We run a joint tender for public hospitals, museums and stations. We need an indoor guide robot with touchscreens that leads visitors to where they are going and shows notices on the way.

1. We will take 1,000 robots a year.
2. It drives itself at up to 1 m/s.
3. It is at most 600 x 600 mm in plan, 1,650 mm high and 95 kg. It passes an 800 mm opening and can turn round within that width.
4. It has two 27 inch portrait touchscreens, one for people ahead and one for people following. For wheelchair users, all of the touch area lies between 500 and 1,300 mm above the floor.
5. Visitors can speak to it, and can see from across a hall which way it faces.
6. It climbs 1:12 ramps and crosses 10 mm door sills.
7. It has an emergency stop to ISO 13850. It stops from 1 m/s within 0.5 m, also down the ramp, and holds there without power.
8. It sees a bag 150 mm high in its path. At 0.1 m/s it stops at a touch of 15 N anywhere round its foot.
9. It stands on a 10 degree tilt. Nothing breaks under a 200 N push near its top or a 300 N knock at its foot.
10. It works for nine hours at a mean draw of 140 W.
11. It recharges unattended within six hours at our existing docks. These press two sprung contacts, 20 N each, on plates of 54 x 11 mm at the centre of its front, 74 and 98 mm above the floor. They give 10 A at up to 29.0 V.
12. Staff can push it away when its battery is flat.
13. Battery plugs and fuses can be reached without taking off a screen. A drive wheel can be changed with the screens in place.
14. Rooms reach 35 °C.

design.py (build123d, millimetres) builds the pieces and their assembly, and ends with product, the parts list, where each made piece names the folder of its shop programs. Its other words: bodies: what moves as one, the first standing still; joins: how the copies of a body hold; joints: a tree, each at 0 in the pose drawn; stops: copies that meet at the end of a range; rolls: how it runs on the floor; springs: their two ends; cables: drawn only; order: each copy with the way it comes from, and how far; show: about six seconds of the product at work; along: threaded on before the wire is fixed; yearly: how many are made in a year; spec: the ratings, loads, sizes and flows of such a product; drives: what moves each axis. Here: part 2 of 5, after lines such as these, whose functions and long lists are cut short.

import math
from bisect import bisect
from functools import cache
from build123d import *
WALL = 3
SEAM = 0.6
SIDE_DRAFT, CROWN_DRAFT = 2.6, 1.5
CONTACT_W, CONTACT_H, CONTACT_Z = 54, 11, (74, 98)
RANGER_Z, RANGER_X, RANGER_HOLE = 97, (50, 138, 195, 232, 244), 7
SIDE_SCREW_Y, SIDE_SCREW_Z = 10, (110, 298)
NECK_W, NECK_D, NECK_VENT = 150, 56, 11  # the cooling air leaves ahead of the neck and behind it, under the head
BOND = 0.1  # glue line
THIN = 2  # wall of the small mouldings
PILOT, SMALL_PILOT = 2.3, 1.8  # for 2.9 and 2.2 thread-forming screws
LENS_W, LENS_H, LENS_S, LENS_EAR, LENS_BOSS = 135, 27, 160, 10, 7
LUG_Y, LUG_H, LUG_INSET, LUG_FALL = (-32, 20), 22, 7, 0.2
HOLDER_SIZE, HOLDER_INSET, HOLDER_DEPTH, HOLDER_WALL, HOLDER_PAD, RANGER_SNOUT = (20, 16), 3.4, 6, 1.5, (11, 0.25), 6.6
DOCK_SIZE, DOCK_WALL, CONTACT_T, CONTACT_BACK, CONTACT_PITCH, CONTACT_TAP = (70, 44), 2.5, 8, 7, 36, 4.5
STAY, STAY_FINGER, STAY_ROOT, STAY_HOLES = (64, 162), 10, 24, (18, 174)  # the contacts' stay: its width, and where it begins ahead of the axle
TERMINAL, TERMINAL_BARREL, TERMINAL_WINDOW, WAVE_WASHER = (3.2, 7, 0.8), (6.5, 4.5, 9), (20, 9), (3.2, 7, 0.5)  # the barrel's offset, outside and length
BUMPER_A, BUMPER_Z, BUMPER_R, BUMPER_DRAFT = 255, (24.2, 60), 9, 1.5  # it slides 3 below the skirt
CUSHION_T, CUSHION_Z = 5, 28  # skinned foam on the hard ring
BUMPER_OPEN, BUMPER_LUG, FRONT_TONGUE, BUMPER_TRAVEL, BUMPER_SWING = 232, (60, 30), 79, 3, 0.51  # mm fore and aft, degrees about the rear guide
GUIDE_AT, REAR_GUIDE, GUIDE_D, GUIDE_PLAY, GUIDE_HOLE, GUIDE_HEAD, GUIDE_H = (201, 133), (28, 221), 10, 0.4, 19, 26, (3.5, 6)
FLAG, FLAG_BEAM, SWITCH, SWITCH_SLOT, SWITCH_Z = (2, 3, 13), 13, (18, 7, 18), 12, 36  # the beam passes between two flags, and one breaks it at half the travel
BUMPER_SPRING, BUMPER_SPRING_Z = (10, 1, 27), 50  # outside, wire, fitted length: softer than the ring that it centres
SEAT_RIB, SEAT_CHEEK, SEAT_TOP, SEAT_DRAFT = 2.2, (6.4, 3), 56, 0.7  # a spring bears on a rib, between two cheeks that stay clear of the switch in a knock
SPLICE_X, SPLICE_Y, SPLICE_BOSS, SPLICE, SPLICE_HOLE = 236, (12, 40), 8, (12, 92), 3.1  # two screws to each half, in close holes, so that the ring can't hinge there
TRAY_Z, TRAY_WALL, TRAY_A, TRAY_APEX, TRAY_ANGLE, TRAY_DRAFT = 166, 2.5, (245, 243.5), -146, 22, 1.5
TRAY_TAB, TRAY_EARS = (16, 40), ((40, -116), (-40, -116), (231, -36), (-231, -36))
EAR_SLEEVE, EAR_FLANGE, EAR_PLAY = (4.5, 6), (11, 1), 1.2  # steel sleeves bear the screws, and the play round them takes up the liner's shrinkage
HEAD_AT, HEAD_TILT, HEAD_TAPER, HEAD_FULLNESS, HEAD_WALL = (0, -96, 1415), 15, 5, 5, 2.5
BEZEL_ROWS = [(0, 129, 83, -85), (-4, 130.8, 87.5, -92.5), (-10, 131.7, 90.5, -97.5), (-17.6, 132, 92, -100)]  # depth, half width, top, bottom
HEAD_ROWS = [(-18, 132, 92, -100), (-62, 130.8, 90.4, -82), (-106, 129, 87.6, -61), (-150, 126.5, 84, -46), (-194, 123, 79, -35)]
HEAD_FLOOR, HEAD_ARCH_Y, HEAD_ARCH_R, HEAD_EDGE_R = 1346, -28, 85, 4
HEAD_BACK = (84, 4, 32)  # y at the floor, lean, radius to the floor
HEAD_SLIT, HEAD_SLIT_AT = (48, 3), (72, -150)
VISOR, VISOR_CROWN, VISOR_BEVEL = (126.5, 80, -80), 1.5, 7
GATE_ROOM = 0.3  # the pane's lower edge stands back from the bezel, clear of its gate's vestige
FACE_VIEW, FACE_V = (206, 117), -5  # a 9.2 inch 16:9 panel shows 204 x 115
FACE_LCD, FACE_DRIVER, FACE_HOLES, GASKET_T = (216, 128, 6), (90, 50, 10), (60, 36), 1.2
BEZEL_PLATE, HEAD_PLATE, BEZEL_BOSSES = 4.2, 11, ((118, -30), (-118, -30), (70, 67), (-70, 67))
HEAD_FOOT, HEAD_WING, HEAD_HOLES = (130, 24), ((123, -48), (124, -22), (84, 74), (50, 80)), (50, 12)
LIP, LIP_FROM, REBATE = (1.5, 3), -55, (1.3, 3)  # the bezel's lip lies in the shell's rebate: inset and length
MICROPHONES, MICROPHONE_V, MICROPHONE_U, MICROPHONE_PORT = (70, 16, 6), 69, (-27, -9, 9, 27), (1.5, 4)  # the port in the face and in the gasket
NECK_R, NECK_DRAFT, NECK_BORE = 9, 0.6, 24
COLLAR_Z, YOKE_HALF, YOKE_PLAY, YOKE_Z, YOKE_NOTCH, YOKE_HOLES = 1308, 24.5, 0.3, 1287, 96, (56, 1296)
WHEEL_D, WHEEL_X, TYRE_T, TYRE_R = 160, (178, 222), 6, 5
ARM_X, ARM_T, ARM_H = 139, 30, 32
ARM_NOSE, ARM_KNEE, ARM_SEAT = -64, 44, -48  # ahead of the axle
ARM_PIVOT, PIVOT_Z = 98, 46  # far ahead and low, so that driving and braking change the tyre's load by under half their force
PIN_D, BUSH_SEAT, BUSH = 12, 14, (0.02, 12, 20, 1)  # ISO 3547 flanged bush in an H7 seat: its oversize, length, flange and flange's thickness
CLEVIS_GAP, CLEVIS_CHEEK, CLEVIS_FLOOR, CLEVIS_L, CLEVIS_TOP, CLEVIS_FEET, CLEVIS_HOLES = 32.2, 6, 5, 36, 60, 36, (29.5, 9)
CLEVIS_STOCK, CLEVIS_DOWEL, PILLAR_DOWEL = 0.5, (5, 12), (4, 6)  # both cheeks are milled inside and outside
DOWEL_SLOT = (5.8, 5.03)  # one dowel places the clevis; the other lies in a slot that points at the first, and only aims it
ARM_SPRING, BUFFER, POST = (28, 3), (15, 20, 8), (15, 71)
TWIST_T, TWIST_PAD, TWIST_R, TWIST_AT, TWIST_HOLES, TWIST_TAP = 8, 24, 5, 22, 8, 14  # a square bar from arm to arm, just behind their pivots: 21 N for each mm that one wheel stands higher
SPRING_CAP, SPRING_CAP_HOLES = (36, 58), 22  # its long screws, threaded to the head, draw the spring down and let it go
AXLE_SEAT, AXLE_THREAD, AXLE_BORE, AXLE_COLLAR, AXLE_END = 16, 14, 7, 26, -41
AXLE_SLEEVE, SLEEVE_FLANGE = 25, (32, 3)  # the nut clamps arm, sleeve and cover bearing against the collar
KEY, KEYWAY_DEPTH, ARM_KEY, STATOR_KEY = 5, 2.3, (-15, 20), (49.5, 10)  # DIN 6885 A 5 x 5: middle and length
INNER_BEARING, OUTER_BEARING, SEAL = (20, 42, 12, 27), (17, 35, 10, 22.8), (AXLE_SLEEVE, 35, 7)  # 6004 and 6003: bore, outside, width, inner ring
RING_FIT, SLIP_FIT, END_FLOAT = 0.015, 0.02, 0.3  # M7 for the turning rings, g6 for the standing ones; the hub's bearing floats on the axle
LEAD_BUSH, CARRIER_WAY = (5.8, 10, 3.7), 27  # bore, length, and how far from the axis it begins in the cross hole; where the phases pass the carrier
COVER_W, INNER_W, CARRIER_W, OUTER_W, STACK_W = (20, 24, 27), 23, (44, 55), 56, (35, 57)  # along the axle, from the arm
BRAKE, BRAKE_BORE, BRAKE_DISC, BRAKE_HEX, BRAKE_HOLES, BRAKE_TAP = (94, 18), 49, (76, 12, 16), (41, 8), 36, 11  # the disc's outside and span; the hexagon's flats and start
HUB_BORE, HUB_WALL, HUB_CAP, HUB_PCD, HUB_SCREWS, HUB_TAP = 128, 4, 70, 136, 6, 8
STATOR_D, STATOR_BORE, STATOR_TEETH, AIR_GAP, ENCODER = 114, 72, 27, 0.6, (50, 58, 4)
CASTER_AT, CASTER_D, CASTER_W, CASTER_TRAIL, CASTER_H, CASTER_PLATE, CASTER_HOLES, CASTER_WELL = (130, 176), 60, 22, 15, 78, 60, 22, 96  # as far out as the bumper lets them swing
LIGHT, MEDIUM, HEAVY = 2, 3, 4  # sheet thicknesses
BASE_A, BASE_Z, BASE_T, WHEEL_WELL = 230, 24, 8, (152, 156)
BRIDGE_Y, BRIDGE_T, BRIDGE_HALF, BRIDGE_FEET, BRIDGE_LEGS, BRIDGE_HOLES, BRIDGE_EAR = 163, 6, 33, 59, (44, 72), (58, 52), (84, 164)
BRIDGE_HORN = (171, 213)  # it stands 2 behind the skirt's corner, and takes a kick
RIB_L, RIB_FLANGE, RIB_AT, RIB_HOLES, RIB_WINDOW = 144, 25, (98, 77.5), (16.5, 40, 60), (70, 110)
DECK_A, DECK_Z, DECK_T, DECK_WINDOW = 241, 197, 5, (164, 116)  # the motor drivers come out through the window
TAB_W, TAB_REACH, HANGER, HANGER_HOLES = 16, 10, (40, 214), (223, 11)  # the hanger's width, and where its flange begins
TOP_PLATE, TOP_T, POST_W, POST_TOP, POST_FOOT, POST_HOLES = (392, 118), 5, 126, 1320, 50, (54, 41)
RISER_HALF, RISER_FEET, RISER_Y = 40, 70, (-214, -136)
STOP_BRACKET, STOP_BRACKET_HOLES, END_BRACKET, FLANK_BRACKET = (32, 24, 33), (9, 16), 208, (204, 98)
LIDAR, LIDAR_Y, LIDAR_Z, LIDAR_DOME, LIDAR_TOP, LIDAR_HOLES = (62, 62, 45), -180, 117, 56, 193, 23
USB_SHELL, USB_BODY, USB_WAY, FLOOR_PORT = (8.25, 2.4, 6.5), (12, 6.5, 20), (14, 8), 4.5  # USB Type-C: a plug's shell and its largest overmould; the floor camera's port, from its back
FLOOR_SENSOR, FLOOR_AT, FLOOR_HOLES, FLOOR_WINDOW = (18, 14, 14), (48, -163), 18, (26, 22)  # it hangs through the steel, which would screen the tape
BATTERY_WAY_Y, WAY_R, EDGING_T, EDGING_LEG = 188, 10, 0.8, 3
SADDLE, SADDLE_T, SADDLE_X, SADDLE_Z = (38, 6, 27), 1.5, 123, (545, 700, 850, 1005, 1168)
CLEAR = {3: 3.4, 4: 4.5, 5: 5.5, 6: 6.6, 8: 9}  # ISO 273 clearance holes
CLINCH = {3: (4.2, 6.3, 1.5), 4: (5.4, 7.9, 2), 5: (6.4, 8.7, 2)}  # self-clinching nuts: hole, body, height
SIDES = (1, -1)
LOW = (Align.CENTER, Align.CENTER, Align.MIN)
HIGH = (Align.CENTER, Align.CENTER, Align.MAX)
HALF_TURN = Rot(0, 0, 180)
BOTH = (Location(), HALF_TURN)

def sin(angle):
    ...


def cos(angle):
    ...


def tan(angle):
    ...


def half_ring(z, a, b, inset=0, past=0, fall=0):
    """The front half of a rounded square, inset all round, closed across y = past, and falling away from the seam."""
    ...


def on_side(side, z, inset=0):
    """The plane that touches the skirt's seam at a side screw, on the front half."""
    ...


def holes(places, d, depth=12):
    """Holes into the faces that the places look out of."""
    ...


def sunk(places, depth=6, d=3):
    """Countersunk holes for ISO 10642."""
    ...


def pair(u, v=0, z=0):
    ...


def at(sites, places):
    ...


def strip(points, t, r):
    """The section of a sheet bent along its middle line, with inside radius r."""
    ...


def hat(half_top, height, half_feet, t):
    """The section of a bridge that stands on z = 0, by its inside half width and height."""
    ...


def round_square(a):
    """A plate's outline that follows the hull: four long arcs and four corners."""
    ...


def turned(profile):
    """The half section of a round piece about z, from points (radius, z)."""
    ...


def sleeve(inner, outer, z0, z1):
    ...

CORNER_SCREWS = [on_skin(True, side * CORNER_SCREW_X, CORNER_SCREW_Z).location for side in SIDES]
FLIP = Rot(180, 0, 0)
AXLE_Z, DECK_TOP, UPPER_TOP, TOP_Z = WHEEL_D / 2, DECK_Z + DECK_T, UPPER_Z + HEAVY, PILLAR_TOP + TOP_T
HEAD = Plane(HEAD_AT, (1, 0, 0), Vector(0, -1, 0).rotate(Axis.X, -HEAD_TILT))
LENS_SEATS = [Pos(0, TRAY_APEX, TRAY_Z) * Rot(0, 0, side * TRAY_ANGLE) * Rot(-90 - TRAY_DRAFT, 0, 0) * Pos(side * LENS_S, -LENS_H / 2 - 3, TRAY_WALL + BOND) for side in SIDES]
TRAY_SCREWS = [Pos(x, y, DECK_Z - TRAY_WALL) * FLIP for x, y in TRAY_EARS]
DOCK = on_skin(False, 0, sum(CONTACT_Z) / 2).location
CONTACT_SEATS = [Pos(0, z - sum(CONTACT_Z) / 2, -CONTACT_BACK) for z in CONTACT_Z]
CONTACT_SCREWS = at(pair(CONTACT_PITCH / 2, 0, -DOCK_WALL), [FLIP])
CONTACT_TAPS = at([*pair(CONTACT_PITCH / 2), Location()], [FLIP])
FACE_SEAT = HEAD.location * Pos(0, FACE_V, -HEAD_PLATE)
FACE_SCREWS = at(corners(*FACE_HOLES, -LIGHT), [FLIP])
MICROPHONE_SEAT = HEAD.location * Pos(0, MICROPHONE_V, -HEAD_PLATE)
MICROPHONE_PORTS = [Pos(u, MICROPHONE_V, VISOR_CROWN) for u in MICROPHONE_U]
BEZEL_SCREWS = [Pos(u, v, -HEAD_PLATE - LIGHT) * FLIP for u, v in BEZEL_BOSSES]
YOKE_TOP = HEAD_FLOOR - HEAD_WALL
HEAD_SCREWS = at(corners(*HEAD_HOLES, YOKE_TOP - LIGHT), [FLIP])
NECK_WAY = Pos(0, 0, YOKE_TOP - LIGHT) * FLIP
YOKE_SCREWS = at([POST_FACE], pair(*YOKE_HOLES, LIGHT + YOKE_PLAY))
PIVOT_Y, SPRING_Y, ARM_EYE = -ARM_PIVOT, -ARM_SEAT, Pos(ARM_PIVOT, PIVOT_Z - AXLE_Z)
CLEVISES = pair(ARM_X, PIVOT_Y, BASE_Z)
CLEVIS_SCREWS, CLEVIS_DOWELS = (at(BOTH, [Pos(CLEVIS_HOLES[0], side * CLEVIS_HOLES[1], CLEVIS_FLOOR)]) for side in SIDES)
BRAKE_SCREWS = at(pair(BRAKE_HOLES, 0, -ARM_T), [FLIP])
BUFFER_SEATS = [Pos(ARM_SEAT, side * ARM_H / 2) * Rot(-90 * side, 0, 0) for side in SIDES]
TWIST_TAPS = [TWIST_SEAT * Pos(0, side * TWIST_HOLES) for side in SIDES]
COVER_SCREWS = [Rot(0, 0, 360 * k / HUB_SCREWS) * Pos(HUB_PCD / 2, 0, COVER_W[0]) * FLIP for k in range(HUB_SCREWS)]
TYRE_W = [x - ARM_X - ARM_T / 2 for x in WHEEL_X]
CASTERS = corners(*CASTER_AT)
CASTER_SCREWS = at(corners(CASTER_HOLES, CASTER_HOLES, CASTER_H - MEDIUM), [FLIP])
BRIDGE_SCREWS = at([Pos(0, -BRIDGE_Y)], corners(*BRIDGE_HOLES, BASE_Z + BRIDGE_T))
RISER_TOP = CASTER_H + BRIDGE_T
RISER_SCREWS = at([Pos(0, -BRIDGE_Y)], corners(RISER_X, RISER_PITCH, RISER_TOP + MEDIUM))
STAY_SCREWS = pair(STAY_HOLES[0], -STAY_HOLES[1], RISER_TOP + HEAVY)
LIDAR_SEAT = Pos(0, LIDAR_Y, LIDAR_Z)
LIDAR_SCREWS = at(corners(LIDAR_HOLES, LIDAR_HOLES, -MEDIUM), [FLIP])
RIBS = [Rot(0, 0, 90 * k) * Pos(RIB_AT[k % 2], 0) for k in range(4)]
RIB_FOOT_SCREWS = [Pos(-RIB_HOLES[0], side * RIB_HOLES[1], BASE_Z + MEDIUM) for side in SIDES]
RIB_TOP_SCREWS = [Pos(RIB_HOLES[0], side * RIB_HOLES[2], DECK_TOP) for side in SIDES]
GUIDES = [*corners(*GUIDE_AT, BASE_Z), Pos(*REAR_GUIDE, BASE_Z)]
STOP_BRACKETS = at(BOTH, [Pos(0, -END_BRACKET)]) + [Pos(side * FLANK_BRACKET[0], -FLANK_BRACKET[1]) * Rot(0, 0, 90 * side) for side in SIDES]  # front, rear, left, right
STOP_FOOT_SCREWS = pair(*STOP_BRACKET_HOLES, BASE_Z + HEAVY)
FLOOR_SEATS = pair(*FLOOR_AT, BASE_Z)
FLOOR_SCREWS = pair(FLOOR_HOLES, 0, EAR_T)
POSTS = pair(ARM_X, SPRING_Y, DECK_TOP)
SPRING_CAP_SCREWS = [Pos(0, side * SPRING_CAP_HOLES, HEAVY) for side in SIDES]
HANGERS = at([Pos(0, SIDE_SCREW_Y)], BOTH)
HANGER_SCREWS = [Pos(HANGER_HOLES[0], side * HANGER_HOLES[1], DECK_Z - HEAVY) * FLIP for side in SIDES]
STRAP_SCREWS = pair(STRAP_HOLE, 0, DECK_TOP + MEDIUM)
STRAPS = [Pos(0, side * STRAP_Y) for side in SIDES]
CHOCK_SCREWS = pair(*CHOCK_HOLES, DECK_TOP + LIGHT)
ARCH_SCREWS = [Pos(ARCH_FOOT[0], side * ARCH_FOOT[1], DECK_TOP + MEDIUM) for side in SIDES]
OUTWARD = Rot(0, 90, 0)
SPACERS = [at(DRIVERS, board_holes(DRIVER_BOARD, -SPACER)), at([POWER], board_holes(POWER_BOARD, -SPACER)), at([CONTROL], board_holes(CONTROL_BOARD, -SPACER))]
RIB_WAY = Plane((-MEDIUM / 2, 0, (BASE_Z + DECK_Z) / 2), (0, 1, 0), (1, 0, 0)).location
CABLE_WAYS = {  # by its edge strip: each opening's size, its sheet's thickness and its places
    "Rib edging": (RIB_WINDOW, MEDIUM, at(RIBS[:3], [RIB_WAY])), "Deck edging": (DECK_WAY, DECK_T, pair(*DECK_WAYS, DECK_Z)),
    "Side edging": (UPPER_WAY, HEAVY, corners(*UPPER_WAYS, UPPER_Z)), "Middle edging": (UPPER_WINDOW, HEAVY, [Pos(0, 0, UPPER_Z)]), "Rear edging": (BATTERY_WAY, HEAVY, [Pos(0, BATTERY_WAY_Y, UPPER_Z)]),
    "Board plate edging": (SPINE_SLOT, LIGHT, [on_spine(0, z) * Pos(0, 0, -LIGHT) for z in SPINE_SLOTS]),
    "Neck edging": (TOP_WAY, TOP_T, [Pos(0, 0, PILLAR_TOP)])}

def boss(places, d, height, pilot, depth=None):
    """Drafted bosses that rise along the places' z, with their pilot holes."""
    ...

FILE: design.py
def make_skirt_lug():
    with BuildPart() as lug:
        with BuildSketch(Plane.XZ):
            top = [(y, -WALL - BOND - abs(y) * tan(SIDE_DRAFT) - LUG_FALL * (y < 0)) for y in (LUG_Y[1], 0, LUG_Y[0])]
            Polygon((LUG_Y[0], -LUG_INSET), (LUG_Y[1], -LUG_INSET), *top, align=None)
        extrude(amount=LUG_H, both=True)
        with BuildSketch(Plane.XY.offset(-LUG_INSET)):
            with Locations((sum(LUG_Y) / 2, 0)):
                RectangleRounded(LUG_Y[1] - LUG_Y[0] - 0.2, LUG_H, 4)
        extrude(amount=LUG_INSET, taper=2, mode=Mode.INTERSECT)
        holes([Pos(SIDE_SCREW_Y, 0)], CLEAR[4])
    return lug.part


def make_sensor_holder():
    with BuildPart() as holder:
        with BuildSketch(Plane.XY.offset(-HOLDER_INSET - HOLDER_DEPTH)):
            RectangleRounded(*HOLDER_SIZE, 2.5)
        extrude(amount=HOLDER_DEPTH, taper=2)
        with BuildSketch(Plane.XY.offset(-HOLDER_INSET - HOLDER_DEPTH)):
            RectangleRounded(HOLDER_SIZE[0] - 2 * HOLDER_WALL, HOLDER_SIZE[1] - 2 * HOLDER_WALL, 1)
        extrude(amount=HOLDER_DEPTH - HOLDER_WALL, taper=2, mode=Mode.SUBTRACT)
        with Locations((0, 0, -HOLDER_INSET)):
            Cylinder(HOLDER_PAD[0] / 2, HOLDER_PAD[1], align=LOW)
        holes([Location()], RANGER_HOLE)
    return holder.part


def make_contact_holder():
    with BuildPart() as holder:
        with BuildSketch(Plane.XY.offset(-HOLDER_INSET)):
            RectangleRounded(*DOCK_SIZE, 5)
        extrude(amount=HOLDER_INSET - CONTACT_BACK - DOCK_WALL, taper=2)
        with BuildSketch(Plane.XY.offset(-HOLDER_INSET)):
            RectangleRounded(DOCK_SIZE[0] - 2 * DOCK_WALL, DOCK_SIZE[1] - 2 * DOCK_WALL, 2.5)
        extrude(amount=HOLDER_INSET - CONTACT_BACK, taper=2, mode=Mode.SUBTRACT)
        holes(at(CONTACT_SEATS, CONTACT_SCREWS), CLEAR[3], DOCK_WALL)
        for seat in CONTACT_SEATS:  # the terminals lie on the bare brass
            with BuildSketch(Plane(seat)):
                SlotOverall(*TERMINAL_WINDOW)
            extrude(amount=-DOCK_WALL, taper=2, mode=Mode.SUBTRACT)
    return holder.part


def make_contact_stay():
    """Lies on the front caster bridge, and bears on the holder's back midway between the contacts."""
    tip = (DOCK * Pos(0, 0, -CONTACT_BACK - DOCK_WALL)).position.Y
    with BuildPart() as stay:
        with BuildSketch(Plane.XY.offset(RISER_TOP)):
            with Locations((0, -STAY[1])):
                Rectangle(STAY[0], -tip - STAY[1], align=(Align.CENTER, Align.MAX))
                with Locations((0, -STAY_ROOT)):
                    Rectangle(STAY[0] - 2 * STAY_FINGER, -tip, align=(Align.CENTER, Align.MAX), mode=Mode.SUBTRACT)
            fillet(vertices().filter_by(lambda v: v.Y > tip + 1), 6)
            fillet(vertices().group_by(Axis.Y)[0], 1)
        extrude(amount=HEAVY)
        holes(STAY_SCREWS, CLEAR[5])
    return stay.part


def make_charging_contact():
    with BuildPart() as contact:
        with BuildSketch():
            SlotOverall(CONTACT_W, CONTACT_H)
        extrude(amount=CONTACT_T)
        holes(CONTACT_TAPS, 3, CONTACT_TAP)
    return contact.part


def bumper_form(inset, under=CUSHION_T):
    """Half of the ring's form, inset all round; its flank lies under the cushion."""
    with BuildPart() as form:
        low = BUMPER_Z[0] + inset
        loft([half_ring(z, size, size, under + inset, past=inset / WALL) for z in (low, BUMPER_Z[1] + inset) for size in [BUMPER_A - (BUMPER_Z[1] - z) * tan(BUMPER_DRAFT)]])
        fillet(form.edges().group_by(Axis.Z)[0].sort_by(SortBy.LENGTH)[-1], BUMPER_R - under - inset)
    return form.part


def trim_bumper_ends():
    """They lean back for the mould."""
    with BuildSketch(Plane.YZ) as end:
        Polygon((-SEAM / 4, 0), (9, 0), (9, 90), (-SEAM / 4 - 90 * tan(0.7), 90), align=None)
    extrude(end.sketch, amount=300, both=True, mode=Mode.SUBTRACT)


def make_bumper_cushion():
    with BuildPart() as cushion:
        add(bumper_form(0, 0))
        with Locations((0, 0, CUSHION_Z)):
            Box(600, 600, CUSHION_Z, align=HIGH, mode=Mode.SUBTRACT)
        add(bumper_form(0), mode=Mode.SUBTRACT)
        trim_bumper_ends()
    return cushion.part


def make_bumper():
    """One half of the ring. At the end of its travel a tongue lands on the bend of a bracket; sideways the caster bridge's feet stop the front one, before a flag meets its switch."""
    floor, seats = Plane.XY.offset(BUMPER_Z[0] + WALL), [STOP_BRACKETS[0], *STOP_BRACKETS[2:]]
    tongue = BUMPER_TRAVEL - 2 * HEAVY + math.sqrt((2 * HEAVY) ** 2 - (BASE_Z + 2 * HEAVY - floor.origin.Z) ** 2)
    spring = BUMPER_SPRING[2] - (BUMPER_SPRING_Z - BUMPER_SPRING[0] / 2 - floor.origin.Z) * tan(SEAT_DRAFT)
    outward = (Align.CENTER, Align.MAX)
    with BuildPart() as band:
        add(bumper_form(0))
        add(bumper_form(WALL), mode=Mode.SUBTRACT)
        with BuildSketch(floor):
            add(half_ring(0, BUMPER_OPEN, BUMPER_OPEN, past=1))
            with Locations(*pair(GUIDE_AT[0] + (BUMPER_LUG[0] - BUMPER_LUG[1]) / 2, -GUIDE_AT[1])):
                SlotOverall(*BUMPER_LUG, mode=Mode.SUBTRACT)
            for seat, width in zip(seats, (FRONT_TONGUE, STOP_BRACKET[0] + 2 * WALL + 10, STOP_BRACKET[0] + 2 * WALL + 10)):
                with Locations(seat * Pos(0, -tongue)):
                    RectangleRounded(width, BUMPER_LUG[0], 5, align=outward, mode=Mode.SUBTRACT)
            with Locations(*pair(CASTER_AT[0], -CASTER_AT[1])):
                Circle((CASTER_WELL + BUMPER_TRAVEL) / 2)
            with Locations(*pair(GUIDE_AT[0], -GUIDE_AT[1])):
                Circle(GUIDE_HOLE / 2)
            with Locations(HALF_TURN * Pos(*REAR_GUIDE)):
                SlotOverall(GUIDE_D + GUIDE_PLAY + 2 * BUMPER_TRAVEL, GUIDE_D + GUIDE_PLAY, rotation=90)
        extrude(amount=-WALL, mode=Mode.SUBTRACT)
        trim_bumper_ends()
        with BuildSketch(floor):
            with Locations(*at(seats, [Pos(0, side * FLAG[1] - FLAG_BEAM) for side in SIDES])):
                Rectangle(*FLAG[:2])
        extrude(amount=FLAG[2], taper=1)
        with BuildPart():  # the springs' seats
            with BuildSketch(floor.offset(-1)):
                with Locations(*at(seats, [Pos(0, -spring), *pair(SEAT_CHEEK[0], SEAT_CHEEK[1] - spring)])):
                    Rectangle(SEAT_RIB, BUMPER_LUG[1], align=outward)
            extrude(amount=SEAT_TOP - floor.origin.Z + 1, taper=SEAT_DRAFT)
            add(bumper_form(WALL / 2), mode=Mode.INTERSECT)
        boss([place for y in SPLICE_Y for place in pair(SPLICE_X, -y, floor.origin.Z)], 6, SPLICE_BOSS, PILOT)
    return band.part


def tray_behind(offset):
    """The plan of all that lies behind the liner's V wall."""
    with BuildSketch() as room:
        apex = TRAY_APEX + offset / cos(TRAY_ANGLE)
        Polygon((0, apex), (300, apex + 300 * tan(TRAY_ANGLE)), (300, 50), (-300, 50), (-300, apex + 300 * tan(TRAY_ANGLE)), align=None)
    return room.sketch


def tray_wedge(offset, z0, z1):
    """What lies behind a face of that wall, which leans back for the mould."""
    with BuildPart() as wedge:
        loft([Pos(0, 0, z) * tray_behind(offset + (z - TRAY_Z) * tan(TRAY_DRAFT)) for z in (z0, z1)])
    return wedge.part


def make_slot_liner():
    low = TRAY_Z - TRAY_WALL
    with BuildPart() as liner:
        loft([half_ring(z, size, size) for z, size in ((low, TRAY_A[0]), (DECK_Z, TRAY_A[1]))])
        add(tray_wedge(TRAY_WALL, low - 1, DECK_Z + 1), mode=Mode.SUBTRACT)
        with BuildPart(mode=Mode.SUBTRACT):
            with Locations((0, 0, TRAY_Z)):
                Box(560, 560, 40, align=LOW)
            add(tray_wedge(0, TRAY_Z - 1, DECK_Z + 20), mode=Mode.SUBTRACT)
        with BuildPart():
            with BuildSketch(Plane.XY.offset(DECK_Z)):
                with Locations(*[(x, y - TRAY_TAB[1] / 2 + TRAY_TAB[0] / 2) for x, y in TRAY_EARS]):
                    RectangleRounded(*TRAY_TAB, 4)
            extrude(amount=-TRAY_WALL)
            add(tray_wedge(TRAY_WALL / 2, low, DECK_Z + 1), mode=Mode.INTERSECT)
        for seat in LENS_SEATS:
            with BuildSketch(Plane(seat)):
                sill = LENS_H / 2 + BOND
                Polygon((LENS_W / 2, sill), (-LENS_W / 2, sill), (-LENS_W / 2 - 1, -LENS_H), (LENS_W / 2 + 1, -LENS_H), align=None)
            extrude(amount=2 * TRAY_WALL, both=True, mode=Mode.SUBTRACT)
        holes([Pos(0, LIDAR_Y, TRAY_Z)], LIDAR_DOME + 4)
        holes(TRAY_SCREWS, EAR_SLEEVE[1] + EAR_PLAY, TRAY_WALL)
    return liner.part


def make_liner_sleeve():
    with BuildPart() as limiter:
        revolve(sleeve(*EAR_SLEEVE, -TRAY_WALL, 0), Axis.Z)
        revolve(sleeve(EAR_SLEEVE[0], EAR_FLANGE[0], 0, EAR_FLANGE[1]), Axis.Z)
    return limiter.part


# ---------------------------------------------------------------- head
def head_ring(w, a, top, bottom, inset=0):
    """A section of the head parallel to its face: a rounded trapezium."""
    def spot(angle):
        u, v = (math.copysign(abs(value) ** (2 / HEAD_FULLNESS), value) for value in (sin(angle), -cos(angle)))
        v = (top + bottom) / 2 + ((top - bottom) / 2 - inset) * v
        return Vector((a - inset - v * tan(HEAD_TAPER)) * u, v, w)

    ways = [(sin(angle), cos(angle)) for angle in range(0, 360, 9)]
    angles = [math.degrees(math.atan2(*(math.copysign(abs(value) ** (HEAD_FULLNESS / 2), value) for value in way))) for way in ways]
    return Face(Wire([Edge.make_spline([spot(angle) for angle in angles], periodic=True, parameters=list(range(len(angles) + 1)))]))


@cache
def head_form(inset=0):
    """The head behind its seam, in the face's coordinates: a loft, trimmed to its back and to the arch over the shoulders."""
    with BuildPart() as side_view:
        with BuildSketch(Plane.YZ):
            with BuildLine():
                back = Line((HEAD_BACK[0] - inset, HEAD_FLOOR + inset), (HEAD_BACK[0] - inset - 200 * tan(HEAD_BACK[1]), HEAD_FLOOR + 200))
                floor = Line(back @ 0, (HEAD_ARCH_Y, HEAD_FLOOR + inset))
                arch = JernArc(floor @ 1, floor % 1, HEAD_ARCH_R + inset, 80)
                Polyline(arch @ 1, (-200, (arch @ 1).Y), (-200, HEAD_FLOOR + 200), back @ 1)
            make_face()
            fillet(vertices().sort_by(Axis.X)[-1], HEAD_BACK[2] - inset)
        extrude(amount=200, both=True)
    with BuildPart() as form:
        rows = [(HEAD_ROWS[0][0] + 1, *HEAD_ROWS[0][1:]), *HEAD_ROWS[1:]] if inset else HEAD_ROWS
        loft([head_ring(*row, inset) for row in rows])
        add(HEAD.location.inverse() * side_view.part, mode=Mode.INTERSECT)
        edge = [edge for edge in form.edges().filter_by(GeomType.BSPLINE) if edge.bounding_box().max.Z < HEAD_ROWS[0][0] - 0.5 and edge.bounding_box().size.X > 0.1]
        fillet(edge, HEAD_EDGE_R - inset)
    return form.part


def head_slit():
    with BuildPart() as slit:
        with BuildSketch(Plane.XY.offset(HEAD_SLIT_AT[1])):
            with Locations((0, HEAD_SLIT_AT[0])):
                SlotOverall(*HEAD_SLIT)
        extrude(amount=-20)
    return slit.part


def seam_band(inset, w0, w1, low):
    """What lies inside the head's seam and above v = low, with a little draft."""
    with BuildPart() as band:
        loft([head_ring(w, *HEAD_ROWS[0][1:], inset + more) for w, more in ((w0, 0), (w1, 0.1))])
        with Locations((0, low)):
            Box(300, 200, 100, align=(Align.CENTER, Align.MIN, Align.CENTER), mode=Mode.INTERSECT)
    return band.part


def head_moulding():
    seam = HEAD_ROWS[0][0]
    with BuildPart() as shell:
        add(head_form())
        add(head_form(HEAD_WALL), mode=Mode.SUBTRACT)
        add(seam_band(REBATE[0], seam + 0.5, seam - REBATE[1], LIP_FROM - SEAM), mode=Mode.SUBTRACT)
        add(head_slit(), mode=Mode.SUBTRACT)
    return shell.part


def make_head_shell():
    with BuildPart() as shell:
        add(head_moulding())
        holes(at([HEAD.location.inverse()], HEAD_SCREWS), CLEAR[4], 10)
        holes([HEAD.location.inverse() * NECK_WAY], NECK_BORE, 10)
    return shell.part


def bezel_room():
    with BuildPart() as room:
        loft([head_ring(w, *BEZEL_ROWS[k][1:], HEAD_WALL + more) for w, k, more in ((-BEZEL_PLATE, 1, 0.3), (BEZEL_ROWS[2][0], 2, 0), (BEZEL_ROWS[3][0] - 1, 3, 0))])
    return room.part


def make_head_bezel():
    seam = BEZEL_ROWS[-1][0]
    with BuildPart() as bezel:
        loft([head_ring(*row) for row in BEZEL_ROWS])
        add(bezel_room(), mode=Mode.SUBTRACT)
        with BuildPart():
            add(seam_band(LIP[0], seam, seam - LIP[1], LIP_FROM))
            loft([head_ring(w, *BEZEL_ROWS[-1][1:], HEAD_WALL + more) for w, more in ((seam, 0.05), (seam - LIP[1], 0))], mode=Mode.SUBTRACT)
        extrude(head_ring(0, *VISOR, -SEAM / 2), amount=THIN, dir=(0, 0, -1), mode=Mode.SUBTRACT)
        with BuildSketch():
            with Locations((0, FACE_V)):
                RectangleRounded(*FACE_VIEW, 3)
        extrude(amount=-BEZEL_PLATE, mode=Mode.SUBTRACT)
        boss([Pos(u, v, -BEZEL_PLATE) * FLIP for u, v in BEZEL_BOSSES], 7, HEAD_PLATE - BEZEL_PLATE, PILOT, HEAD_PLATE)
        holes(MICROPHONE_PORTS, MICROPHONE_PORT[0] + 1, VISOR_CROWN + BEZEL_PLATE)
    return bezel.part


def make_face_window():
    with BuildPart() as visor:
        loft([head_ring(w, *VISOR[:2], VISOR[2] + GATE_ROOM, inset) for w, inset in ((-THIN, 0), (0, 0.1), (VISOR_CROWN, VISOR_BEVEL))], ruled=True)
        with BuildSketch(Plane.XY.offset(VISOR_CROWN)):
            with Locations((0, FACE_V)):
                RectangleRounded(*FACE_VIEW, 10)
        extrude(amount=-VISOR_CROWN, taper=75, mode=Mode.SUBTRACT)
        holes(MICROPHONE_PORTS, MICROPHONE_PORT[0])
    return visor.part


def make_neck_collar():
    with BuildPart() as collar:
        with BuildSketch(Plane.XY.offset(COLLAR_Z)):
            RectangleRounded(NECK_W, NECK_D, NECK_R)
        extrude(amount=HEAD_FLOOR - COLLAR_Z, taper=NECK_DRAFT)
        with BuildSketch(Plane.XY.offset(COLLAR_Z)):
            RectangleRounded(NECK_W - 2 * HEAD_WALL, NECK_D - 2 * HEAD_WALL, NECK_R - HEAD_WALL)
        extrude(amount=YOKE_TOP - COLLAR_Z, taper=NECK_DRAFT, mode=Mode.SUBTRACT)
        holes(HEAD_SCREWS, CLEAR[4])
        holes([NECK_WAY], NECK_BORE)
    return collar.part


def make_neck_yoke():
    """Carries the head on the neck posts, inside the collar."""
    y, top = YOKE_HALF - LIGHT / 2, YOKE_TOP - LIGHT / 2
    with BuildPart() as yoke:
        extrude(Plane.YZ * strip([(-y, YOKE_Z), (-y, top), (y, top), (y, YOKE_Z)], LIGHT, LIGHT), amount=POST_W / 2, both=True)
        with BuildSketch(Plane.XZ):  # room for the upper camera
            with Locations((0, YOKE_Z)):
                RectangleRounded(YOKE_NOTCH, 2 * (COLLAR_Z - YOKE_Z), 4)
        extrude(amount=YOKE_HALF, both=True, mode=Mode.SUBTRACT)
        holes(HEAD_SCREWS + at(BOTH, YOKE_SCREWS), CLEAR[4], LIGHT)
        holes([NECK_WAY], NECK_BORE + 4)
    return yoke.part


def usb_ways(places, t):
    """Slots that pass a plug's overmould."""
    for place in places:
        with BuildSketch(Plane(place)) as way:
            RectangleRounded(*USB_WAY, 2)
        extrude(way.sketch, amount=t, mode=Mode.SUBTRACT)


def make_head_bracket():
    plate = Plane(HEAD.location * Pos(0, 0, -HEAD_PLATE))
    knee = HEAD.from_local_coords((0, 0, -HEAD_PLATE - LIGHT / 2))
    floor_z = HEAD_FLOOR + HEAD_WALL + LIGHT / 2
    with BuildPart() as bracket:
        extrude(Plane.YZ * strip([(HEAD_FOOT[1], floor_z), (knee.Y - (knee.Z - floor_z) * tan(HEAD_TILT), floor_z), (knee.Y, knee.Z)], LIGHT, LIGHT), amount=HEAD_FOOT[0] / 2, both=True)
        with BuildSketch(plate):
            Polygon(*HEAD_WING, *[(-u, v) for u, v in HEAD_WING[::-1]], align=None)
            fillet(vertices(), 4)
        extrude(amount=-LIGHT)
        with BuildSketch(plate):
            with Locations((0, FACE_V)):
                RectangleRounded(FACE_DRIVER[0] + 6, FACE_DRIVER[1] + 6, 4)
        extrude(amount=-LIGHT, mode=Mode.SUBTRACT)
        holes(at([HEAD.location], BEZEL_SCREWS), CLEAR[3], LIGHT)
        holes(at([FACE_SEAT], FACE_SCREWS), CLEAR[3], LIGHT)
        usb_ways([MICROPHONE_SEAT], -LIGHT)
        holes(HEAD_SCREWS, CLINCH[4][0])
        holes([NECK_WAY], NECK_BORE + 4)
    return bracket.part


# ---------------------------------------------------------------- hub motor and suspension
def keyseat(key, d, depth):
    """DIN 6885 keyseat in a shaft of diameter d, toward +x."""
    with BuildSketch(Plane.YZ.offset(d / 2 - depth)) as seat:
        with Locations((0, key[0])):
            SlotOverall(key[1], KEY, rotation=90)
    return seat.sketch


def keyway(d):
    with BuildSketch() as way:
        Rectangle(d / 2 + KEYWAY_DEPTH, KEY, align=(Align.MIN, Align.CENTER))
    return way.sketch

AXLE_STEPS = [  # diameter, from, to, lead-in at either end
    (AXLE_THREAD, AXLE_END, -ARM_T + 1, 1, 0), (AXLE_SEAT - 0.03, -ARM_T + 1, 1, 0.5, 0), (INNER_BEARING[0] - SLIP_FIT, 1, INNER_W + INNER_BEARING[2], 0.8, 0),
    (AXLE_COLLAR, INNER_W + INNER_BEARING[2], CARRIER_W[0], 0, 0), (INNER_BEARING[0] + 0.03, CARRIER_W[0], OUTER_W - END_FLOAT, 0, 0.5),
    (OUTER_BEARING[0] - SLIP_FIT, OUTER_W - END_FLOAT, OUTER_W + OUTER_BEARING[2], 0, 0.8)]
AXLE_EXIT = CARRIER_W[0] - AXLE_BORE / 2 - 0.5
AXLE_CROSS = Pos(0, -AXLE_COLLAR / 2, AXLE_EXIT) * Rot(90, 0, 0)
CARRIER_HOLE = Pos(0, -CARRIER_WAY, CARRIER_W[1])
BUSH_SEATS = [Pos(0, 0, AXLE_END + LEAD_BUSH[1]) * FLIP, *[Pos(0, side * LEAD_BUSH[2], AXLE_EXIT) * Rot(-90 * side, 0, 0) for side in SIDES], CARRIER_HOLE * Pos(0, 0, -LEAD_BUSH[1])]


def shaft_outline(steps):
    points = []
    for d, start, end, lead, tail in steps:
        points += [(d / 2 - lead, start)] * (lead > 0) + [(d / 2, start + lead), (d / 2, end - tail)] + [(d / 2 - tail, end)] * (tail > 0)
    return list(dict.fromkeys(points))


def make_axle():
    with BuildPart() as axle:
        revolve(turned([(0, AXLE_END), *shaft_outline(AXLE_STEPS), (0, AXLE_STEPS[-1][2])]), Axis.Z)
        holes([Pos(0, 0, AXLE_END) * FLIP], AXLE_BORE, AXLE_EXIT + AXLE_BORE / 2 - AXLE_END)
        holes([AXLE_CROSS], AXLE_BORE, AXLE_COLLAR)
        extrude(keyseat(ARM_KEY, AXLE_SEAT, 3), amount=KEY, mode=Mode.SUBTRACT)
        extrude(keyseat(STATOR_KEY, INNER_BEARING[0], 3), amount=KEY, mode=Mode.SUBTRACT)
    return axle.part


SLEEVE_BORE = INNER_BEARING[0] / 2
SLEEVE_STEPS = [(SLEEVE_FLANGE[0] - 0.05, 0, SLEEVE_FLANGE[1], 0.3, 0), (AXLE_SLEEVE, SLEEVE_FLANGE[1], INNER_W, 0, 0.8)]  # the flange centres the brake, and the seal runs on the shank
SLEEVE_INSIDE = [(SLEEVE_BORE + 0.4, INNER_W), (SLEEVE_BORE, INNER_W - 0.4), (SLEEVE_BORE, 0)]


def make_axle_sleeve():
    with BuildPart() as spacer:
        revolve(turned(shaft_outline(SLEEVE_STEPS) + SLEEVE_INSIDE), Axis.Z)
    return spacer.part


def make_key(key, d):
    with BuildPart() as bar:
        extrude(keyseat(key, d, 3), amount=KEY)
    return bar.part


CARRIER_WEB, CARRIER_HUB, CARRIER_RIM = CARRIER_W[0] + 3, 32, STATOR_BORE - 8
CARRIER_BORE, CARRIER_SEAT = INNER_BEARING[0] / 2, STATOR_BORE / 2 - 0.02
CARRIER_OUTLINE = [(CARRIER_BORE, CARRIER_W[0] + 0.5), (CARRIER_BORE + 0.5, CARRIER_W[0]), (CARRIER_HUB / 2, CARRIER_W[0]), (CARRIER_HUB / 2, CARRIER_WEB), (CARRIER_RIM / 2, CARRIER_WEB), (CARRIER_RIM / 2, CARRIER_W[0]),
                   (CARRIER_SEAT + 2, CARRIER_W[0]), (CARRIER_SEAT + 2, CARRIER_W[0] + 2), (CARRIER_SEAT, CARRIER_W[0] + 2), (CARRIER_SEAT, CARRIER_W[1] - 0.5), (CARRIER_SEAT - 0.5, CARRIER_W[1]), (CARRIER_BORE, CARRIER_W[1])]


def make_stator_carrier():
    with BuildPart() as carrier:
        revolve(turned(CARRIER_OUTLINE), Axis.Z)
        extrude(keyway(INNER_BEARING[0]), amount=HUB_CAP, mode=Mode.SUBTRACT)
        holes([CARRIER_HOLE], AXLE_BORE)
    return carrier.part


def make_stator():
    tip, yoke, length = STATOR_D / 2, STATOR_BORE / 2 + 6, STACK_W[1] - STACK_W[0]
    with BuildPart() as stator:
        revolve(sleeve(STATOR_BORE, 2 * yoke, *STACK_W), Axis.Z)
        revolve(sleeve(STATOR_BORE, STATOR_BORE + 4.4, STACK_W[0], CARRIER_W[0] + 2), Axis.Z, mode=Mode.SUBTRACT)
        with BuildSketch(Plane.XY.offset(STACK_W[0])):
            with PolarLocations((yoke + tip) / 2, STATOR_TEETH):
                Rectangle(tip - yoke + 2, 4)
            with PolarLocations(tip, STATOR_TEETH):
                Rectangle(4, 10.5)
            Circle(tip, mode=Mode.INTERSECT)
        extrude(amount=length)
    return stator.part


LINKS_W = STACK_W[1] + 2


def make_winding():
    tip, yoke, length = STATOR_D / 2 - 2.2, STATOR_BORE / 2 + 6.2, STACK_W[1] - STACK_W[0]
    with BuildPart() as coil:
        with BuildSketch(Plane.YZ.offset(yoke)):
            with Locations((0, sum(STACK_W) / 2)):
                RectangleRounded(9.4, length + 8, 4)
                Rectangle(4, length, mode=Mode.SUBTRACT)
        extrude(amount=tip - yoke)
    with BuildPart() as winding:
        with PolarLocations(0, STATOR_TEETH):
            add(coil.part)
        revolve(sleeve(2 * yoke + 2, 2 * yoke + 12, LINKS_W - 1, LINKS_W + 1), Axis.Z)  # the star's links
    return winding.part


def ring(inner, outer, z0, z1):
    with BuildPart() as part:
        revolve(sleeve(inner, outer, z0, z1), Axis.Z)
    return part.part


def make_magnet_ring():
    poles, inner = STATOR_TEETH + 3, STATOR_D + 2 * AIR_GAP
    with BuildPart() as rotor:
        revolve(sleeve(inner, HUB_BORE - 0.04, STACK_W[0] - 1, STACK_W[1] + 1), Axis.Z)
        with PolarLocations(inner / 2, poles):
            Box(6, 1.5, 2 * HUB_CAP, mode=Mode.SUBTRACT)
    return rotor.part


HUB_D, HUB_BOSS, HUB_FLOOR = WHEEL_D - 2 * TYRE_T, OUTER_BEARING[1] + 9, TYRE_W[1] - HUB_WALL
HUB_SEAT, COVER_SEAT = (OUTER_BEARING[1] - RING_FIT) / 2, (INNER_BEARING[1] - RING_FIT) / 2
HUB_INSIDE = [(HUB_BORE / 2 + 0.5, TYRE_W[0]), (HUB_BORE / 2, TYRE_W[0] + 0.5), (HUB_BORE / 2, STACK_W[1] + 1), (HUB_BORE / 2 - 3, STACK_W[1] + 1), (HUB_BORE / 2 - 3, HUB_FLOOR), (HUB_BOSS / 2, HUB_FLOOR), (HUB_BOSS / 2, OUTER_W),
              (HUB_SEAT + 0.5, OUTER_W), (HUB_SEAT, OUTER_W + 0.5), (HUB_SEAT, OUTER_W + OUTER_BEARING[2]), (HUB_SEAT - 3, OUTER_W + OUTER_BEARING[2]),
              (HUB_SEAT - 3, OUTER_W + OUTER_BEARING[2] + 1), (0, OUTER_W + OUTER_BEARING[2] + 1)]
HUB_OUTSIDE = [(0, HUB_CAP), (HUB_BOSS / 2, HUB_CAP), (HUB_BOSS / 2 + 2, TYRE_W[1]), (HUB_D / 2 - 1, TYRE_W[1]), (HUB_D / 2, TYRE_W[1] - 1), (HUB_D / 2, TYRE_W[0])]


def make_hub():
    with BuildPart() as hub:
        revolve(turned(HUB_INSIDE + HUB_OUTSIDE), Axis.Z)
        holes(COVER_SCREWS, 3, COVER_W[1] - COVER_W[0] + HUB_TAP)
    return hub.part


COVER_END, COVER_BOSS = INNER_W + INNER_BEARING[2], ENCODER[0] - 0.04
COVER_HEX, COVER_FLATS = BRAKE_HEX[0] / 2 / cos(30), BRAKE_HEX[0] - 0.1
COVER_INSIDE = [(COVER_SEAT + 0.5, COVER_END), (COVER_SEAT, COVER_END - 0.5), (COVER_SEAT, INNER_W), (SEAL[1] / 2, INNER_W), (SEAL[1] / 2, BRAKE_HEX[1] + 0.5), (SEAL[1] / 2 + 0.5, BRAKE_HEX[1])]
COVER_NOSE = [(BRAKE_HEX[0] / 2 - 0.5, BRAKE_HEX[1]), (COVER_HEX - 0.3, BRAKE_HEX[1] + 2), (COVER_HEX - 0.3, COVER_W[0])]
COVER_OUTSIDE = [(HUB_D / 2 - 0.5, COVER_W[0]), (HUB_D / 2, COVER_W[0] + 0.5), (HUB_D / 2, COVER_W[1]), (HUB_BORE / 2 - 0.03, COVER_W[1]), (HUB_BORE / 2 - 0.03, COVER_W[2] - 0.5), (HUB_BORE / 2 - 0.53, COVER_W[2]),
                 (COVER_BOSS / 2 + 2, COVER_W[2]), (COVER_BOSS / 2 + 2, COVER_END - ENCODER[2]), (COVER_BOSS / 2, COVER_END - ENCODER[2]), (COVER_BOSS / 2, COVER_END - 0.5), (COVER_BOSS / 2 - 0.5, COVER_END)]


def hexagon(flats, z):
    with BuildSketch(Plane.XY.offset(z)) as outline:
        RegularPolygon(flats / 2, 6, major_radius=False)
    return outline.sketch


def make_hub_cover():
    with BuildPart() as cover:
        revolve(turned(COVER_INSIDE + COVER_NOSE + COVER_OUTSIDE), Axis.Z)
        with BuildSketch(Plane.XY.offset(COVER_W[0])):  # flats for the brake's disc
            Circle(2 * COVER_HEX)
            add(hexagon(COVER_FLATS, 0), mode=Mode.SUBTRACT)
        extrude(amount=-COVER_W[0], mode=Mode.SUBTRACT)
        holes(COVER_SCREWS, CLEAR[3])
    return cover.part


def make_brake_body():
    with BuildPart() as body:
        revolve(sleeve(SLEEVE_FLANGE[0], BRAKE[0], 0, BRAKE[1]), Axis.Z)
        revolve(sleeve(SLEEVE_FLANGE[0], BRAKE_BORE, BRAKE_HEX[1] - 2, BRAKE[1]), Axis.Z, mode=Mode.SUBTRACT)
        revolve(sleeve(BRAKE_BORE, BRAKE_DISC[0] + 2, *BRAKE_DISC[1:]), Axis.Z, mode=Mode.SUBTRACT)
        holes(BRAKE_SCREWS, 5, ARM_T + BRAKE_TAP)
    return body.part


def make_brake_disc():
    with BuildPart() as disc:
        with BuildSketch(Plane.XY.offset(BRAKE_DISC[1] + 0.1)):
            Circle(BRAKE_DISC[0] / 2)
            add(hexagon(BRAKE_HEX[0], 0), mode=Mode.SUBTRACT)
        extrude(amount=BRAKE_DISC[2] - BRAKE_DISC[1] - 0.2)
    return disc.part


def make_tyre():
    with BuildPart() as tyre:
        with BuildSketch(Plane.XZ):
            middle, crown = sum(TYRE_W) / 2, (TYRE_W[1] - TYRE_W[0]) / 2 * tan(1)
            Polygon((HUB_D / 2, TYRE_W[0]), (WHEEL_D / 2 - crown, TYRE_W[0]), (WHEEL_D / 2, middle), (WHEEL_D / 2 - crown, TYRE_W[1]), (HUB_D / 2, TYRE_W[1]), align=None)
            fillet(vertices().group_by(Axis.X)[1], TYRE_R)
        revolve(axis=Axis.Z)
    return tyre.part


def make_encoder_head():
    with BuildPart() as head:
        with BuildSketch(Plane.XY.offset(CARRIER_WEB)):
            Circle(CARRIER_RIM / 2 - 1)
            Circle(CARRIER_HUB / 2 + 3, mode=Mode.SUBTRACT)
            with Locations((0, CARRIER_RIM / 2)):
                Rectangle(30, CARRIER_RIM - 20, mode=Mode.INTERSECT)
        extrude(amount=COVER_END + 1 - CARRIER_WEB)
    return head.part


def arm_outline():
    with BuildSketch() as outline:
        add(strip([(ARM_NOSE, 0), (ARM_KNEE, 0), tuple(ARM_EYE.position)[:2]], ARM_H, 10))
        with Locations(ARM_EYE):
            Circle(ARM_H / 2)
        fillet(outline.vertices().group_by(Axis.X)[0], 2)
    return outline.sketch


def make_swing_arm():
    with BuildPart() as arm:
        extrude(arm_outline(), amount=ARM_T / 2, both=True)
        holes([Pos(0, 0, ARM_T / 2)], AXLE_SEAT, ARM_T)
        holes([ARM_EYE * Pos(0, 0, ARM_T / 2)], BUSH_SEAT, ARM_T)
        chamfer(arm.edges().filter_by(GeomType.CIRCLE).filter_by(lambda edge: edge.is_closed), 0.4)
        extrude(keyway(AXLE_SEAT), amount=ARM_T, both=True, mode=Mode.SUBTRACT)
        holes(BUFFER_SEATS[:1], 5, ARM_H)
        holes(pair(BRAKE_HOLES, 0, ARM_T / 2), CLEAR[5], ARM_T)
        holes(TWIST_TAPS, 6, TWIST_TAP)
    return arm.part


def make_twist_bar():
    """Lets both wheels rise together, and twists when the robot heels: so the tyres stand in for casters further out."""
    with BuildPart() as bar:
        with BuildSketch():
            with Locations((0, ARM_X), (0, -ARM_X)):
                RectangleRounded(TWIST_PAD, ARM_T, 2)
            Rectangle(TWIST_T, 2 * ARM_X)
            fillet(vertices().filter_by(lambda v: abs(v.X) < TWIST_T / 2 + 0.1), TWIST_R)
        extrude(amount=TWIST_T)
        holes([Pos(0, side * ARM_X + step * TWIST_HOLES, TWIST_T) for side in SIDES for step in SIDES], CLEAR[6])
    return bar.part


def clevis_section(stock=0):
    inner, outer, top, lead = CLEVIS_GAP / 2 - stock, CLEVIS_GAP / 2 + CLEVIS_CHEEK + stock, CLEVIS_TOP - BASE_Z, 1 + stock
    half = [(CLEVIS_FEET, 0), (CLEVIS_FEET, CLEVIS_FLOOR), (outer, CLEVIS_FLOOR), (outer, top - lead), (outer - lead, top), (inner + lead, top), (inner, top - lead), (inner, CLEVIS_FLOOR)]
    return half + [(-x, z) for x, z in half[::-1]]


CLEVIS_EYE = Pos(CLEVIS_GAP / 2 + CLEVIS_CHEEK, 0, PIVOT_Z - BASE_Z) * OUTWARD


def dowel_slot():
    first, second = (place.position for place in CLEVIS_DOWELS)
    with BuildSketch(Plane((second.X, second.Y, 0), second - first, (0, 0, 1))) as slot:
        SlotOverall(*DOWEL_SLOT)
    return slot.sketch


def make_clevis():
    with BuildPart() as clevis:
        with BuildSketch(Plane.XZ):
            Polygon(*clevis_section(), align=None)
        extrude(amount=CLEVIS_L / 2, both=True)
        holes([CLEVIS_EYE], PIN_D, CLEVIS_GAP + 2 * CLEVIS_CHEEK)
        holes(CLEVIS_SCREWS, CLEAR[6])
        holes(CLEVIS_DOWELS[:1], CLEVIS_DOWEL[0])
        extrude(dowel_slot(), amount=CLEVIS_FLOOR, mode=Mode.SUBTRACT)
    return clevis.part


PIN_HALF, CLIP = CLEVIS_GAP / 2 + CLEVIS_CHEEK, (9, 18.5, 1.1)  # DIN 6799: groove, outside, thickness
PIN_GROOVE = (PIN_HALF + 0.2, PIN_HALF + 0.25 + CLIP[2])
PIN_STEPS = [(PIN_D + 4, -PIN_HALF - 3, -PIN_HALF, 0.5, 0), (PIN_D - 0.05, -PIN_HALF, PIN_HALF + 4, 0, 1)]


def make_pivot_pin():
    with BuildPart() as pin:
        revolve(turned([(0, PIN_STEPS[0][1]), *shaft_outline(PIN_STEPS), (0, PIN_STEPS[-1][2])]), Axis.Z)
        revolve(sleeve(CLIP[0], PIN_D, *PIN_GROOVE), Axis.Z, mode=Mode.SUBTRACT)
    return pin.part


def make_clip():
    with BuildPart() as clip:
        revolve(sleeve(CLIP[0], CLIP[1], 0, CLIP[2]), Axis.Z)
        Box(CLIP[0] - 1.4, CLIP[1], 3 * CLIP[2], align=(Align.CENTER, Align.MAX, Align.CENTER), mode=Mode.SUBTRACT)
    return clip.part


def make_pivot_bush():
    with BuildPart() as bush:
        revolve(sleeve(PIN_D, BUSH_SEAT + BUSH[0], ARM_T / 2 - BUSH[1], ARM_T / 2), Axis.Z)
        revolve(sleeve(PIN_D, BUSH[2], ARM_T / 2, ARM_T / 2 + BUSH[3]), Axis.Z)
    return bush.part


def make_buffer():
    with BuildPart() as buffer:
        Cylinder(BUFFER[0] / 2, BUFFER[1], align=LOW)
        Cylinder(2.5, BUFFER[2], align=HIGH)
    return buffer.part


POST_STEPS, POST_TAP = [(POST[0], -POST[1], 0, 1, 0.5)], 14


def make_spring_post():
    with BuildPart() as post:
        revolve(turned([(0, -POST[1]), *shaft_outline(POST_STEPS), (0, 0)]), Axis.Z)
        holes([Location()], 6, POST_TAP)
    return post.part


def make_spring_cap():
    with BuildPart() as cap:
        with BuildSketch():
            RectangleRounded(*SPRING_CAP, 8)
        extrude(amount=HEAVY)
        holes([Pos(0, 0, HEAVY)], CLEAR[6])
        holes(SPRING_CAP_SCREWS, CLEAR[5])
    return cap.part


ARM_SPRING_Z = AXLE_Z + ARM_H / 2


def make_arm_spring():
    return ring(ARM_SPRING[0] - 2 * ARM_SPRING[1], ARM_SPRING[0], 0, DECK_TOP - ARM_SPRING_Z)


def make_bumper_spring():
    return ring(BUMPER_SPRING[0] - 2 * BUMPER_SPRING[1], BUMPER_SPRING[0], 0, BUMPER_SPRING[2])


GUIDE_STEPS = [(GUIDE_D, 0, GUIDE_H[0], 0.4, 0), (GUIDE_HEAD, GUIDE_H[0], GUIDE_H[1], 0, 0)]


def make_guide_bush():
    with BuildPart() as bush:
        revolve(turned([(CLEAR[5] / 2, 0), *shaft_outline(GUIDE_STEPS), (CLEAR[5] / 2, GUIDE_H[1])]), Axis.Z)
    return bush.part


RACE_D, RACE_Z, FORK_Z = 44, CASTER_H - 9, CASTER_H - 15


def make_caster_plate():
    with BuildPart() as plate:
        with BuildSketch(Plane.XY.offset(CASTER_H)):
            RectangleRounded(CASTER_PLATE, CASTER_PLATE, 6)
        extrude(amount=-MEDIUM)
        revolve(turned([(0, FORK_Z - 1.5), (9, FORK_Z - 1.5), (9, FORK_Z - 0.1), (6, FORK_Z - 0.1), (6, RACE_Z), (RACE_D / 2, RACE_Z), (RACE_D / 2, CASTER_H), (0, CASTER_H)]), Axis.Z)
        holes(CASTER_SCREWS, CLEAR[5])
    return plate.part


def make_caster_fork():
    with BuildPart() as fork:
        with BuildSketch(Plane.YZ):
            Polygon((-14, FORK_Z + 1), (CASTER_TRAIL - 9, CASTER_D / 2 - 9), (CASTER_TRAIL + 9, CASTER_D / 2 - 9), (16, FORK_Z + 1), align=None)
            fillet(vertices().group_by(Axis.Y)[0], 6)
        extrude(amount=CASTER_W / 2 + 3.5, both=True)
        Box(CASTER_W + 1, 100, 200, mode=Mode.SUBTRACT)
        revolve(sleeve(12.1, RACE_D, FORK_Z, RACE_Z - 0.1), Axis.Z)
        with Locations(Pos(0, CASTER_TRAIL, CASTER_D / 2) * OUTWARD):
            Cylinder(4, CASTER_W + 11)
    return fork.part


def make_caster_wheel():
    with BuildPart() as wheel:
        with Locations(Pos(0, CASTER_TRAIL, CASTER_D / 2) * OUTWARD):
            Cylinder(CASTER_D / 2, CASTER_W)
            fillet(wheel.edges().filter_by(GeomType.CIRCLE), 5)
            Hole(4.05)
    return wheel.part


# ---------------------------------------------------------------- frame
def cut_ways(name):
    size, t, places = CABLE_WAYS[name]
    for place in places:
        with BuildSketch(Plane(place)) as way:
            RectangleRounded(*size, WAY_R)
        extrude(way.sketch, amount=t, mode=Mode.SUBTRACT)


def edging(name):
    """The U-section strips round a kind of cable way."""
    (u, v), t, places = CABLE_WAYS[name]
    grown = lambda by, z, height: block((u + 2 * by, v + 2 * by, height), WAY_R + by, z)
    with BuildPart() as band:
        add(grown(EDGING_LEG, -EDGING_T, EDGING_T))
        add(grown(0, 0, t))
        add(grown(EDGING_LEG, t, EDGING_T))
        add(grown(-EDGING_T, -EDGING_T, t + 2 * EDGING_T), mode=Mode.SUBTRACT)
    return [place * band.part for place in places]


def make_saddle():
    width, band, height = SADDLE
    with BuildPart() as saddle:
        with BuildSketch(Plane.XZ):
            with Locations((0, height / 2)):
                RectangleRounded(width, height, 2 * SADDLE_T)
                RectangleRounded(width - 2 * SADDLE_T, height - 2 * SADDLE_T, SADDLE_T, mode=Mode.SUBTRACT)
            with Locations((0, height)):
                Rectangle(1, 4 * SADDLE_T, mode=Mode.SUBTRACT)
        extrude(amount=band / 2, both=True)
        add(block((width, 3 * band, SADDLE_T), 2))
    return saddle.part


def make_base_plate():
    with BuildPart() as plate:
        with BuildSketch(Plane.XY.offset(BASE_Z)) as outline:
            add(round_square(BASE_A))
            with Locations(*pair(WHEEL_WELL[0] + 50)):
                RectangleRounded(100, WHEEL_WELL[1], 6, mode=Mode.SUBTRACT)
            fillet(outline.vertices().filter_by(lambda v: abs(abs(v.Y) - WHEEL_WELL[1] / 2) < 0.01 and abs(v.X) > WHEEL_WELL[0] + 20), 3)
            with Locations(*CASTERS):
                Circle(CASTER_WELL / 2, mode=Mode.SUBTRACT)
            fillet(outline.vertices(Select.LAST).filter_by(lambda v: any(abs((Vector(v.X, v.Y) - well.position).length - CASTER_WELL / 2) < 0.01 for well in CASTERS)), 3)
            with Locations(*pair(*FLOOR_AT)):
                RectangleRounded(*FLOOR_WINDOW, 4, mode=Mode.SUBTRACT)
        extrude(amount=-BASE_T)
        holes(at(CLEVISES, CLEVIS_SCREWS), 6, 20)
        holes(at(CLEVISES, CLEVIS_DOWELS), CLEVIS_DOWEL[0], 20)
        holes(at(BOTH, BRIDGE_SCREWS) + at(RIBS, RIB_FOOT_SCREWS) + GUIDES, 5, 20)
        holes(at(STOP_BRACKETS, STOP_FOOT_SCREWS), 4, 20)
        holes(SPACERS[0] + at(FLOOR_SEATS, FLOOR_SCREWS), 3)
    return plate.part


def make_caster_bridge():
    """Stands on four legs between two casters, and reaches out over them."""
    top, outer = BRIDGE_HALF - BRIDGE_T, CASTER_AT[1] + CASTER_PLATE / 2
    with BuildPart() as bridge:
        for side in SIDES:
            extrude(Plane.YZ.offset(side * BRIDGE_LEGS[0]) * Pos(-BRIDGE_Y, BASE_Z) * hat(BRIDGE_HALF, CASTER_H - BASE_Z, BRIDGE_FEET, BRIDGE_T), amount=BRIDGE_LEGS[1] - BRIDGE_LEGS[0], dir=(side, 0, 0))
        with BuildSketch(Plane.XY.offset(CASTER_H)):
            half = [(BRIDGE_EAR[0], -BRIDGE_Y - top), (CASTER_AT[0] - CASTER_PLATE / 2, -outer), (BRIDGE_HORN[0], -BRIDGE_HORN[1]), (BRIDGE_EAR[1], top - BRIDGE_Y)]
            Polygon(*half, *[(-x, y) for x, y in half[::-1]], align=None)
            fillet(vertices(), 6)
        extrude(amount=BRIDGE_T)
        holes(BRIDGE_SCREWS, CLEAR[5])
        holes(at(CASTERS[2:], CASTER_SCREWS) + STAY_SCREWS, 5)
        holes(RISER_SCREWS, 4)
    return bridge.part


def make_lidar_riser():
    with BuildPart() as riser:
        extrude(Plane.XZ.offset(-RISER_Y[1]) * Pos(0, RISER_TOP) * hat(RISER_HALF, LIDAR_Z - MEDIUM - RISER_TOP, RISER_FEET, MEDIUM), amount=RISER_Y[1] - RISER_Y[0], dir=(0, -1, 0))
        holes(RISER_SCREWS, CLEAR[4])
        holes(at([LIDAR_SEAT], LIDAR_SCREWS), CLEAR[3])
    return riser.part


def make_rib():
    low, high = BASE_Z + MEDIUM / 2, DECK_Z - MEDIUM / 2
    with BuildPart() as rib:
        extrude(Plane.XZ * strip([(-RIB_FLANGE, low), (0, low), (0, high), (RIB_FLANGE, high)], MEDIUM, MEDIUM), amount=RIB_L / 2, both=True)
        with BuildSketch(Plane(RIB_WAY)):
            RectangleRounded(*RIB_WINDOW, WAY_R)
        extrude(amount=MEDIUM, mode=Mode.SUBTRACT)
        holes(RIB_FOOT_SCREWS, CLEAR[5])
        holes(RIB_TOP_SCREWS, CLINCH[5][0])
    return rib.part


def tab(face, level, t, r, width):
    """A deck's tab, bent so that its outside lies in the plane face: the relief to cut, and the tab to add."""
    out = Vector(face.z_dir.X, face.z_dir.Y).normalized()
    upright = Plane((face.origin.X, face.origin.Y, 0), out, out.cross(Vector(0, 0, 1)))
    way = math.copysign(1, face.origin.Z - level)
    tip = upright.to_local_coords(face.from_local_coords((0, 0, -t / 2)))
    slope = Vector(-face.z_dir.Z, face.z_dir.dot(out))
    knee = tip + slope * ((level - tip.Y) / slope.Y)
    root = knee.X - r - 2 * t
    with BuildPart() as relief:
        with BuildSketch(Plane(upright.from_local_coords((root + 20, level)), out, (0, 0, 1))):
            Rectangle(40, width + 2 * t + 2)
        extrude(amount=t, both=True)
    with BuildPart() as tongue:
        extrude(upright * strip([(root - 2, level), (knee.X, level), tuple(tip + slope * way * TAB_REACH)[:2]], t, r), amount=width / 2, both=True)
    return relief.part, tongue.part


SIDE_TABS = [Plane(HALF_TURN * on_side(side, SIDE_SCREW_Z[1], LUG_INSET).location) for side in SIDES]
CORNER_TABS = [Plane(turn * place * Pos(0, 0, -WALL - 0.3)) for turn in BOTH for place in CORNER_SCREWS]  # the front shell leans on two, the rear one is screwed to two


def make_battery_deck():
    with BuildPart() as deck:
        with BuildSketch(Plane.XY.offset(DECK_Z)):
            add(round_square(DECK_A))
            RectangleRounded(*DECK_WINDOW, WAY_R, mode=Mode.SUBTRACT)
        extrude(amount=DECK_T)
        cut_ways("Deck edging")
        sunk(at(RIBS, RIB_TOP_SCREWS), d=5)
        holes(POSTS, ARM_SPRING[0] + 2)
        holes(at(STRAPS, STRAP_SCREWS) + at(BOTH, ARCH_SCREWS + CHOCK_SCREWS) + at(POSTS, SPRING_CAP_SCREWS) + at(HANGERS, HANGER_SCREWS), 5)
        holes(TRAY_SCREWS, 4)
    return deck.part
